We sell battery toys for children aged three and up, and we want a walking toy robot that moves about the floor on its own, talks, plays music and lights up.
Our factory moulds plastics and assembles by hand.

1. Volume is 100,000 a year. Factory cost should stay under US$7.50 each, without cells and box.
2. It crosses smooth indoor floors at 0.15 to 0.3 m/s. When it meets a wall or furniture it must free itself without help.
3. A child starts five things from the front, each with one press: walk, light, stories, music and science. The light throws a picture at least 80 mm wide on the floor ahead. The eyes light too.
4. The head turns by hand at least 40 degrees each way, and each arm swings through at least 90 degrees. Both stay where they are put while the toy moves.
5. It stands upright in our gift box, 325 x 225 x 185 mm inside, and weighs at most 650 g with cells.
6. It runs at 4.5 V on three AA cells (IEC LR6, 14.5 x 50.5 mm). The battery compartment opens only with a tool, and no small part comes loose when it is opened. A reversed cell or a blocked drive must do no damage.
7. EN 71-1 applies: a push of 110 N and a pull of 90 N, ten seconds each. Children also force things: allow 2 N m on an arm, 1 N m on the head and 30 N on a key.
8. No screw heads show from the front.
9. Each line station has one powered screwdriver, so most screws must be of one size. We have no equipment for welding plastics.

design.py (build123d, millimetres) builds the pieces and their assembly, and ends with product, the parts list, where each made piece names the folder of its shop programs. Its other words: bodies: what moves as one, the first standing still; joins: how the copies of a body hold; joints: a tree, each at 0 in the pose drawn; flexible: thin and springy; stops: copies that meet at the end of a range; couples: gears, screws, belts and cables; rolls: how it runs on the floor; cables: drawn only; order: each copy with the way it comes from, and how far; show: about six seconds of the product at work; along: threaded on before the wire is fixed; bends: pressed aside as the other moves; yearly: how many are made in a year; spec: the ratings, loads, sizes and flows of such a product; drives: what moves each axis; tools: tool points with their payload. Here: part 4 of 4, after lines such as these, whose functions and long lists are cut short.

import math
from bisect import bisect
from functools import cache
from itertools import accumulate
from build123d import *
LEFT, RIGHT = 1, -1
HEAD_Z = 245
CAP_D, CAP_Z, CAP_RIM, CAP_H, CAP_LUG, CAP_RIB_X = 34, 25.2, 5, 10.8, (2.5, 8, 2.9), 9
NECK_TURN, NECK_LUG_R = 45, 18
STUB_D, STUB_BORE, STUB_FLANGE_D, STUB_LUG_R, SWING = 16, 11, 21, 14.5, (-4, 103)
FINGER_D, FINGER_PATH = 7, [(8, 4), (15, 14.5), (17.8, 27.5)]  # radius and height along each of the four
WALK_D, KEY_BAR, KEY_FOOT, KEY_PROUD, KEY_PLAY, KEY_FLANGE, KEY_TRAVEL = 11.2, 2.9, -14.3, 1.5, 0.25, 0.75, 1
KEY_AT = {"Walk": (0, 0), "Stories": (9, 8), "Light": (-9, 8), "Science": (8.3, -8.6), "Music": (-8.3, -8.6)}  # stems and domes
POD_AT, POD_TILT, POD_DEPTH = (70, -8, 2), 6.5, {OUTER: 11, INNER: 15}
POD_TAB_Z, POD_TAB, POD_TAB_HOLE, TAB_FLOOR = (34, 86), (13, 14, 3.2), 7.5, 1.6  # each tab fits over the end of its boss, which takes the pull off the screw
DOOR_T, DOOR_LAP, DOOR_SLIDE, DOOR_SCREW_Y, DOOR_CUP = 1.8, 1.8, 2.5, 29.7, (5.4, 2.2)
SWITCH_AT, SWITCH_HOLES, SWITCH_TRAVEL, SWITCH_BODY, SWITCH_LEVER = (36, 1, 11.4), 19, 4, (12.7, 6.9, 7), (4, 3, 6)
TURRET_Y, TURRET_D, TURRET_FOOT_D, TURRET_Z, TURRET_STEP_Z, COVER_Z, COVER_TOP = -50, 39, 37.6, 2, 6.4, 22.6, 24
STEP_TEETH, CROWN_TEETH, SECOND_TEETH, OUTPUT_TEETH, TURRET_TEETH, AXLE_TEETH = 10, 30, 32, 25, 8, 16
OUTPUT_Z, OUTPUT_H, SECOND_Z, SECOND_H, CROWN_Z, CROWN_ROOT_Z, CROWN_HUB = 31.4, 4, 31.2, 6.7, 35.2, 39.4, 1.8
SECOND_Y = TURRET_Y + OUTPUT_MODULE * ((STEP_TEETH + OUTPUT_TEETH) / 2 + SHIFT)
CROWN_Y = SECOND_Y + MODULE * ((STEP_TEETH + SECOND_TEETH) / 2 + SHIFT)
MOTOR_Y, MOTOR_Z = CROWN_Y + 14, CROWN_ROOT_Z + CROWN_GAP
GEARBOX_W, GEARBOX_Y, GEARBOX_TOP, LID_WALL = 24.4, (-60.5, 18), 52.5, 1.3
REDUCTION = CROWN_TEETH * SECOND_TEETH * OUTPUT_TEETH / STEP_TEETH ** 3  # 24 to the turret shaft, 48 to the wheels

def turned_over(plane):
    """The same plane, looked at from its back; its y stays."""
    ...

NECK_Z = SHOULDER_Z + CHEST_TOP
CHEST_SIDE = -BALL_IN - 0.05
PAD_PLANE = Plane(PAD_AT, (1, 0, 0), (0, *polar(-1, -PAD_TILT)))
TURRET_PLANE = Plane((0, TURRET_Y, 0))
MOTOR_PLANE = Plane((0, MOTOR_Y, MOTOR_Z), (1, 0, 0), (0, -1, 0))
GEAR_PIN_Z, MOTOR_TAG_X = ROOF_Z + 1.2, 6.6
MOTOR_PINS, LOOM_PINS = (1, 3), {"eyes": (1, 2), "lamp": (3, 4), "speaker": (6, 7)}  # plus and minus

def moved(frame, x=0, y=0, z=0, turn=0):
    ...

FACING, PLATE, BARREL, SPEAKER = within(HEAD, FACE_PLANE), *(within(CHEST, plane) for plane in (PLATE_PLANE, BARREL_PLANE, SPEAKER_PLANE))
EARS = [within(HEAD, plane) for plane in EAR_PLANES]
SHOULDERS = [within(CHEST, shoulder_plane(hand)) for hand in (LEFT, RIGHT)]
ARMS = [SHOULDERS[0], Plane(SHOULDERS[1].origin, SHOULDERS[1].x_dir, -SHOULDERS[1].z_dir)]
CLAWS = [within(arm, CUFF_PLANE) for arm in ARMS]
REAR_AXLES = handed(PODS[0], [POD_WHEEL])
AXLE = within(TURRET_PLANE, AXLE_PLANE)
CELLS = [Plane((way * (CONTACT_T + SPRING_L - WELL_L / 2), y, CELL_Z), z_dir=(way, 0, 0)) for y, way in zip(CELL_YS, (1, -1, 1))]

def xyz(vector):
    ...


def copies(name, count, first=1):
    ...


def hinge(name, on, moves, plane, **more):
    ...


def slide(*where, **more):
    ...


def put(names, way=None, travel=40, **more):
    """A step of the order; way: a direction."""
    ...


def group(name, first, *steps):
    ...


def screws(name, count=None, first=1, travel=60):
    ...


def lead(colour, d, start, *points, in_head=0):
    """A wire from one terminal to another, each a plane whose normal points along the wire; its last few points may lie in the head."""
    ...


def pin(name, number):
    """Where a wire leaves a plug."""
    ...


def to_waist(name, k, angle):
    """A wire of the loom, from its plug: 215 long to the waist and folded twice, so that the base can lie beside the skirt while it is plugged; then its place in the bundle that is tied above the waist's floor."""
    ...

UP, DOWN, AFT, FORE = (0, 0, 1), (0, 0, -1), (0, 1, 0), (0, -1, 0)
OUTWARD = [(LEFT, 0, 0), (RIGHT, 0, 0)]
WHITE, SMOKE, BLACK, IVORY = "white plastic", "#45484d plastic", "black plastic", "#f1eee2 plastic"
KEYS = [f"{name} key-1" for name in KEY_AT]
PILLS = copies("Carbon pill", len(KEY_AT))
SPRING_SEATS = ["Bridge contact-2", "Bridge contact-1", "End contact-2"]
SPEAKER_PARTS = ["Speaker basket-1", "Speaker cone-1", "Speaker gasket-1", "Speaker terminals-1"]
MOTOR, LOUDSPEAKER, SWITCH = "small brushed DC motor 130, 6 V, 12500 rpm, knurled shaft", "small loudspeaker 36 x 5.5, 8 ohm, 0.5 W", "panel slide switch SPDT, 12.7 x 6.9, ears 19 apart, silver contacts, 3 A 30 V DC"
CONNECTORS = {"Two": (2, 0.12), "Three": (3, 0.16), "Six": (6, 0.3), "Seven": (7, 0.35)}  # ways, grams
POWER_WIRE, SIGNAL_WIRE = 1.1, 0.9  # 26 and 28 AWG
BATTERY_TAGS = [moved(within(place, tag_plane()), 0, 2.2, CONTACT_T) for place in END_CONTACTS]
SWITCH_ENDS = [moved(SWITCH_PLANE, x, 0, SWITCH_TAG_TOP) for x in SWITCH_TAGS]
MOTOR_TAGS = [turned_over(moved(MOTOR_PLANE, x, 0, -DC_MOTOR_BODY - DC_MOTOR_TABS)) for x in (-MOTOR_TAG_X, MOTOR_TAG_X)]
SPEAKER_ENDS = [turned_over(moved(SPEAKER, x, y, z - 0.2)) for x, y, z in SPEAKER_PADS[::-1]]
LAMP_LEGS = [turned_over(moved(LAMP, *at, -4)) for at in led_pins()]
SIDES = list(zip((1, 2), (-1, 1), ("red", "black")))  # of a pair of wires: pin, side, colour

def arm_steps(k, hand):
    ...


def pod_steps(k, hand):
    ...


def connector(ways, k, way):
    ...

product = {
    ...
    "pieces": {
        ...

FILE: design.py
        "Motor capacitor": {"bought": "ceramic disc capacitor 100 nF 50 V", "material": "ceramic", "finish": "#c8862c plastic", "grams": 0.15},
        "Speaker basket": {"bought": LOUDSPEAKER, "material": "steel", "finish": "zinc steel", "grams": 8.5},
        "Speaker cone": {"bought": LOUDSPEAKER, "material": "PET", "finish": BLACK, "grams": 0.26, "flexible": True},
        "Speaker gasket": {"bought": LOUDSPEAKER, "material": "card", "finish": BLACK, "grams": 0.15},
        "Speaker terminals": {"bought": LOUDSPEAKER, "material": "brass", "finish": "brass", "grams": 0.06},
        "Switch body": {"bought": SWITCH, "material": "steel", "finish": "nickel", "grams": 1.8},
        "Switch lever": {"bought": SWITCH, "material": "PA6", "finish": BLACK, "grams": 0.3},
        **{f"{name}-way {half}": {"bought": f"JST PH connector, {ways} ways, 2 A", "material": "PA6", "finish": IVORY, "grams": grams} for name, (ways, grams) in CONNECTORS.items() for half in ("socket", "plug")},
    },
    "bodies": {
        "frame": ["Skirt rear-1", "Skirt front-1", "Base-1"],
        "head": ["Neck collar-1", "Neck ring-1", "Head front-1", "Head rear-1", "Top cap-1", "Visor-1", "Face plate-1", "Light baffle-1", "Eye board-1", "Two-way socket-2", "Two-way plug-2", *copies("Head screw", 4),
                 *(copy for name in ("Ear surround", "Ear cap", "Ear screw", "Eye lens", "Eye LED", "Eye screw") for copy in copies(name, 2))],
        **{f"{hand.lower()} arm": [f"{hand} arm outer-1", f"{hand} arm inner-1", f"Claw-{k + 1}", f"Shoulder ring-{k + 1}", *copies("Arm screw", 3, 3 * k + 1)] for k, hand in enumerate(("Left", "Right"))},
        "turret": ["Turret cover-1", "Turret drum-1", "Thrust washer-1", *copies("Turret screw", 2)],
        "axle": ["Drive axle-1", "Axle crown-1", *copies("Drive wheel", 2), *copies("Tyre", 2)],
        "turret shaft": ["Turret shaft-1", "Turret pinion-1", "Output gear-1"],
        "second gear": ["Second gear-1"],
        "crown gear": ["Crown gear-1"],
        "rotor": ["Motor shaft-1", "Pinion-1"],
        "left rear wheel": ["Rear wheel-1"],
        "right rear wheel": ["Rear wheel-2"],
        "switch lever": ["Switch lever-1"],
        **{f"{name.lower()} key": [key] for name, key in zip(KEY_AT, KEYS)},
    },
    "joins": [
        *([copy, "Drive axle-1", "press"] for copy in ("Axle crown-1", *copies("Drive wheel", 2))),
        *([f"Tyre-{k}", f"Drive wheel-{k}", "press"] for k in (1, 2)),
        ["Pinion-1", "Motor shaft-1", "press"], ["Turret pinion-1", "Turret shaft-1", "press"], ["Output gear-1", "Turret shaft-1", "press"], ["Door nut-1", "Base-1", "press"],
        *([copy, "Gearbox tray-1", "press"] for copy in copies("Gear pin", 2)), *(["Key mat-1", copy, "overmould"] for copy in PILLS),
        *([f"Battery spring-{k}", plate, "solder"] for k, plate in enumerate(SPRING_SEATS, 1)),
        ["Visor-1", "Head front-1", "snap"], ["Projector LED-1", "Projector tube-1", "glue"], ["Motor capacitor-1", "Motor-1", "solder"],
        *([copy, "Main board-1", "solder"] for copy in (f"{ways}-way socket-1" for ways in CONNECTORS)),
        *([copy, "Eye board-1", "solder"] for copy in ("Two-way socket-2", *copies("Eye LED", 2))),
        ["Six-way socket-2", "Key board-1", "solder"],
    ],
    "joints": [
        hinge("drive", "frame", "turret shaft", TURRET_PLANE.offset(OUTPUT_Z)),
        hinge("turret", "turret shaft", "turret", TURRET_PLANE.offset(COVER_TOP)),
        hinge("axle", "turret", "axle", AXLE),
        hinge("second gear", "frame", "second gear", Plane((0, SECOND_Y, SECOND_Z))),
        hinge("crown gear", "frame", "crown gear", Plane((0, CROWN_Y, CROWN_Z))),
        hinge("rotor", "frame", "rotor", MOTOR_PLANE),
        hinge("left rear wheel", "frame", "left rear wheel", REAR_AXLES[0]),
        hinge("right rear wheel", "frame", "right rear wheel", turned_over(REAR_AXLES[1])),
        hinge("neck", "frame", "head", Plane((0, 0, NECK_Z)), range=[-NECK_TURN, NECK_TURN], holds_by=["Neck ring-1", "Chest front-1"]),
        *(hinge(f"{hand} shoulder", "frame", f"{hand} arm", turned_over(ARMS[k].offset(CHEST_SIDE * (1 - 2 * k))), range=list(SWING), holds_by=[f"Shoulder ring-{k + 1}", "Chest front-1"]) for k, hand in enumerate(("left", "right"))),
        slide("power", "frame", "switch lever", Plane(SWITCH_AT, z_dir=AFT), range=[0, SWITCH_TRAVEL], holds_by=["Switch body-1", "Switch lever-1"]),
        *(slide(f"{name.lower()} key", "frame", f"{name.lower()} key", turned_over(moved(PAD_PLANE, *at)), range=[0, KEY_TRAVEL], holds_by="hand") for name, at in KEY_AT.items()),
    ],
    "stops": [
        *({"joint": "neck", "at": end, "between": ["Neck collar-1", "Chest rear-1"]} for end in (-NECK_TURN, NECK_TURN)),
        *({"joint": f"{hand.lower()} shoulder", "at": end, "between": [f"{hand} arm inner-1", "Chest rear-1"]} for hand in ("Left", "Right") for end in SWING),
        *({"joint": "power", "at": end, "between": ["Switch lever-1", "Switch body-1"]} for end in (0, SWITCH_TRAVEL)),
        *({"joint": f"{name.lower()} key", "at": 0, "between": [key, "Keypad bezel-1"]} for name, key in zip(KEY_AT, KEYS)),
    ],
    "bends": [["Key mat-1", key] for key in KEYS],
    # Bump and go: the motor turns the shaft on which the turret hangs. On open floor the grip of the two tyres keeps the turret on its course, and the shaft's pinion
    # turns the axle (1.5 mN m). Teeth, pins, washer, neck and both bearings of the shaft get silicone grease. When the robot is blocked, 10 mN m swing the turret until
    # the wheels find a free way: with 2.6 N on the turret the tyres hold 13 mN m, and washer and collar then drag 4 (8 if they run dry).
    "couples": [
        {"follows": "axle", "drive": "turret", "ratio": TURRET_TEETH / AXLE_TEETH, "between": ["Axle crown-1", "Turret pinion-1"]},
        {"follows": "second gear", "drive": "drive", "ratio": -OUTPUT_TEETH / STEP_TEETH, "between": ["Second gear-1", "Output gear-1"]},
        {"follows": "crown gear", "drive": "second gear", "ratio": -SECOND_TEETH / STEP_TEETH, "between": ["Crown gear-1", "Second gear-1"]},
        {"follows": "rotor", "drive": "crown gear", "ratio": -CROWN_TEETH / STEP_TEETH, "between": ["Pinion-1", "Crown gear-1"]},
    ],
    # On 4.5 V the motor gives 0.65 mN m at 6900 rpm and stalls at 2.5 mN m; three stages pass 73% of it. On open floor it runs at 9000 rpm, and the robot at 0.22 m/s.
    "drives": [{"joint": "drive", "by": ["Motor-1", "Motor shaft-1"], "rated": round(0.00065 * REDUCTION * 0.73, 3), "peak": round(0.0025 * REDUCTION * 0.73, 3), "speed": round(6900 * 6 / REDUCTION)}],
    "rolls": {"along": list(FORE), "wheels": [["axle", *copies("Tyre", 2)], ["left rear wheel", "Rear wheel-1"], ["right rear wheel", "Rear wheel-2"]], "driven_by": "axle"},
    # The claws are ornaments and carry nothing.
    "tools": [{"on": f"Claw-{k + 1}", "at": xyz(cuff.offset(FINGER_PATH[-1][1]).origin), "payload_kg": 0} for k, cuff in enumerate(CLAWS)],
    # Rails: VBAT, 4.5 V from three AA cells through the slide switch, a MOSFET against reversed cells and a 1.1 A resettable fuse, 0.4 A in use and 0.9 A at stall;
    # +3V3, 30 mA from a regulator on the main board, for the controller, its sound memory and the keys.
    # Motor: VBAT, a 0.3 A resettable fuse of its own, MOSFET Q1 with flyback diode, plug "motor". One loom, plug "loom", goes up through the waist to the speaker (Q2),
    # the projector LED (Q3) and, through the neck, the eye LEDs (Q4). Keys: five inputs with pull-ups and ground, plug "keys". The 3 A switch stops all, 1.2 A at the most.
    # The speaker's wires have a loop in the chest, 120 from the tie, so that the rear half can be held open.
    "cables": [
        lead("red", POWER_WIRE, BATTERY_TAGS[0], (27, -12, 36), (33, -6, 37), SWITCH_ENDS[0]),
        lead("red", POWER_WIRE, SWITCH_ENDS[1], (31, 1, 45), (26, -3, 66), (18, -5, 75), pin("battery", 1)),
        lead("black", POWER_WIRE, BATTERY_TAGS[1], (-20, 26, 46), (6, 22, 70), (14, 8, 76), pin("battery", 2)),
        *(lead(colour, POWER_WIRE, MOTOR_TAGS[k - 1], (side * MOTOR_TAG_X, GEARBOX_Y[1], MOTOR_Z), (side * MOTOR_TAG_X, GEARBOX_Y[1] + 6, MOTOR_Z + 1.5), (side * 4 - 2, 30, 55), (2 * side - 12, 17, 74), (2 * side - 14, 6, 81), pin("motor", MOTOR_PINS[k - 1])) for k, side, colour in SIDES),
        *(lead("yellow", SIGNAL_WIRE, *to_waist("speaker", k, 30 - 30 * side), (side + 12, -4, 156), (side + 14, -20, 166), (side + 14, -22, 185), (side + 14, -8, 193), (side + 11, 5, 184), (side * 1.6 + 2, 10, 170), SPEAKER_ENDS[k - 1]) for k, side, _ in SIDES),
        *(lead(colour, SIGNAL_WIRE, *to_waist("lamp", k, 30 * side - 90), (side + 4, -6, 167), (side + 4, -9, 187), (side * 1.3, -17, 196), LAMP_LEGS[k - 1]) for k, side, colour in SIDES),
        *(lead(colour, SIGNAL_WIRE, *to_waist("eyes", k, 150 - 30 * side), (side - 13, 0, 177), (side, 0, NECK_Z - 11), (side, 3, NECK_Z + 12), (side, 0.5, HEAD_Z - 8), pin("eye board", k), in_head=3) for k, side, colour in SIDES),
        *(lead("grey", SIGNAL_WIRE, pin("keys", k), (2 * k - 20, -35, 98), (2 * k - 20, -25, 115), (2 * k - 19, -5, 112), (2 * k - 17, -3, 94), (2 * k - 13, -14, 79), (2 * k - 7, -28, 74), pin("key board", k)) for k in range(1, 7)),
    ],
    "order": [
        group("axle", "Drive axle-1", put("Axle crown-1", OUTWARD[0]), *(put(f"{name}-{k + 1}", OUTWARD[k]) for name in ("Drive wheel", "Tyre") for k in (0, 1))),
        group("turret shaft", "Turret shaft-1", put("Turret pinion-1", DOWN)),
        group("turret", "Turret cover-1", put("@turret shaft", DOWN), put("Thrust washer-1", UP)),
        group("motor", ["Motor-1", "Motor shaft-1"], put("Pinion-1", FORE), put("Motor capacitor-1", AFT)),
        group("main board", "Main board-1", *(connector(ways, 1, UP) for ways in CONNECTORS)),
        # The output gear is pressed on while the turret is still open, with the shaft's foot on an anvil.
        group("drive", "Gearbox tray-1", put(copies("Gear pin", 2), UP), put("@turret", DOWN), put("Output gear-1", UP), put("Second gear-1", UP), put("Crown gear-1", UP), put("@motor", UP),
              put("Gearbox lid-1", UP), screws("Gearbox screw"), put("@axle", DOWN), put("Turret drum-1", DOWN), screws("Turret screw"), put("@main board", UP), screws("Board screw")),
        *(group(f"sprung contact {k + 1}", plate, put(f"Battery spring-{k + 1}", CELLS[k], 10)) for k, plate in enumerate(SPRING_SEATS)),
        group("base", "Base-1", put("Door nut-1", UP), put("End contact-1", DOWN), *(put(f"@sprung contact {k}", DOWN) for k in (1, 2, 3)),
              put(["Switch body-1", "Switch lever-1"], UP), put(copies("Switch screw", 2), UP),
              put("@drive", UP), screws("Drive screw")),
        *(group(f"ear {k + 1}", f"Ear surround-{k + 1}", put(f"Ear cap-{k + 1}", EARS[k]), screws("Ear screw", 1, k + 1)) for k in (0, 1)),
        group("face", "Face plate-1", put(copies("Eye lens", 2), -FACING.z_dir), put("Light baffle-1", -FACING.z_dir)),
        group("eye board", "Eye board-1", put(copies("Eye LED", 2), FACING), connector("Two", 2, -FACING.z_dir)),
        group("neck", "Neck collar-1", put("Neck ring-1", DOWN, 15)),
        group("head", "Head front-1", put("@face", FACING), put("@eye board", -FACING.z_dir, 50), screws("Eye screw"), put("Visor-1", FACING),
              put("@ear 1", AFT), put("@ear 2", AFT), put("Top cap-1", AFT), put("@neck", AFT), put("Head rear-1", AFT, 50), screws("Head screw")),
        arm_steps(0, "Left"), arm_steps(1, "Right"),
        group("chest plate", "Chest plate-1", put("Lens barrel-1", -BARREL.z_dir)),
        group("projector", "Projector tube-1", put("Film-1", -BARREL.z_dir), put("Projector LED-1", -BARREL.z_dir)),
        group("chest rear", "Chest rear-1", put(SPEAKER_PARTS, FORE, 50), put("Speaker clamp-1", FORE, 50), screws("Speaker screw")),
        group("chest", "Chest front-1", put("@chest plate", PLATE), put("Projector lens-1", -BARREL.z_dir), put("@projector", path=[xyz(BARREL.z_dir * -14), [0, 45, 0]]), screws("Plate screw", travel=20),
              put("@head", AFT, 90), put("@Left arm", AFT, 160), put("@Right arm", AFT, 160), put("Cable tie-1", in_place="tied"), put("@chest rear", AFT, 60), screws("Chest screw")),
        group("key board", "Key board-1", connector("Six", 2, -PAD_PLANE.z_dir)),
        group("key mat", PILLS, put("Key mat-1", PAD_PLANE, 10)),
        group("keypad", "Keypad bezel-1", put("Belly insert-1", PAD_PLANE), put(KEYS, -PAD_PLANE.z_dir), put("@key mat", -PAD_PLANE.z_dir)),
        group("skirt front", "Skirt front-1", put("@keypad", FORE), screws("Insert screw"), put("@key board", -PAD_PLANE.z_dir, 60), put(copies("Key screw", 2), -PAD_PLANE.z_dir)),
        pod_steps(0, "Left"), pod_steps(1, "Right"), group("door", "Battery door-1", put("Screw keeper-1", UP)),
        put("Skirt rear-1"), *(put(f"@{name} pod", path=[[0, -POD_TAB[2], 0], [hand * 40, 0, 0]]) for name, hand in (("Left", LEFT), ("Right", RIGHT))), screws("Tab screw"),
        put("@chest", FORE, 100), put("@skirt front", FORE, 110), screws("Skirt screw", travel=90),
        put("@base", DOWN, 80), screws("Base screw"), put(copies("Cell", 3), DOWN), put("@door", path=[[0, DOOR_SLIDE, 0], [0, 0, -20]]), put("Door screw-1", DOWN),
    ],
    "show": [
        {"move": {"light key": KEY_TRAVEL}, "seconds": 0.2},
        {"move": {"light key": 0, "walk key": KEY_TRAVEL}, "light": True, "seconds": 0.2},
        {"move": {"walk key": 0, "left shoulder": 70, "right shoulder": 35, "neck": 35}, "light": True, "seconds": 1.2},
        {"move": {"drive": -2160, "turret": 2160}, "light": True, "seconds": 1.4, "steady": True},
        {"move": {"drive": -2880, "left shoulder": 10, "right shoulder": 90, "neck": -35}, "light": True, "seconds": 1.6},
        {"move": {"drive": -5040, "turret": 4320, "left shoulder": 0, "right shoulder": 0, "neck": 0}, "light": True, "seconds": 1.4},
    ],
    "spec": {"grams": 500, "size": [None, None, 280], "volts": 4.5,
             # EN 71-1's push of 110 N and pull of 90 N, each for ten seconds, a hand that forces a joint or a key, and the cells on their door in a fall
             "loads": [{"on": "Top cap-1", "newtons": 110, "way": list(DOWN)}, {"on": "Head front-1", "newtons": 90, "way": list(UP), "at": [0, -CAP_D / 2 - 1, HEAD_Z + 29]},
                       {"on": "Claw-1", "newtons": 90, "way": xyz((CLAWS[0].origin - SHOULDERS[0].origin).normalized())},
                       {"joint": "left shoulder", "newton_metres": 2}, {"joint": "neck", "newton_metres": 1}, {"on": "Walk key-1", "newtons": 30, "way": xyz(-PAD_PLANE.z_dir)},
                       {"on": "Left pod outer-1", "newtons": 90, "way": list(OUTWARD[0]), "at": [POD_AT[0], POD_AT[1] - 45, 32]}, {"on": "Battery door-1", "newtons": 90, "way": list(DOWN)}]},
}
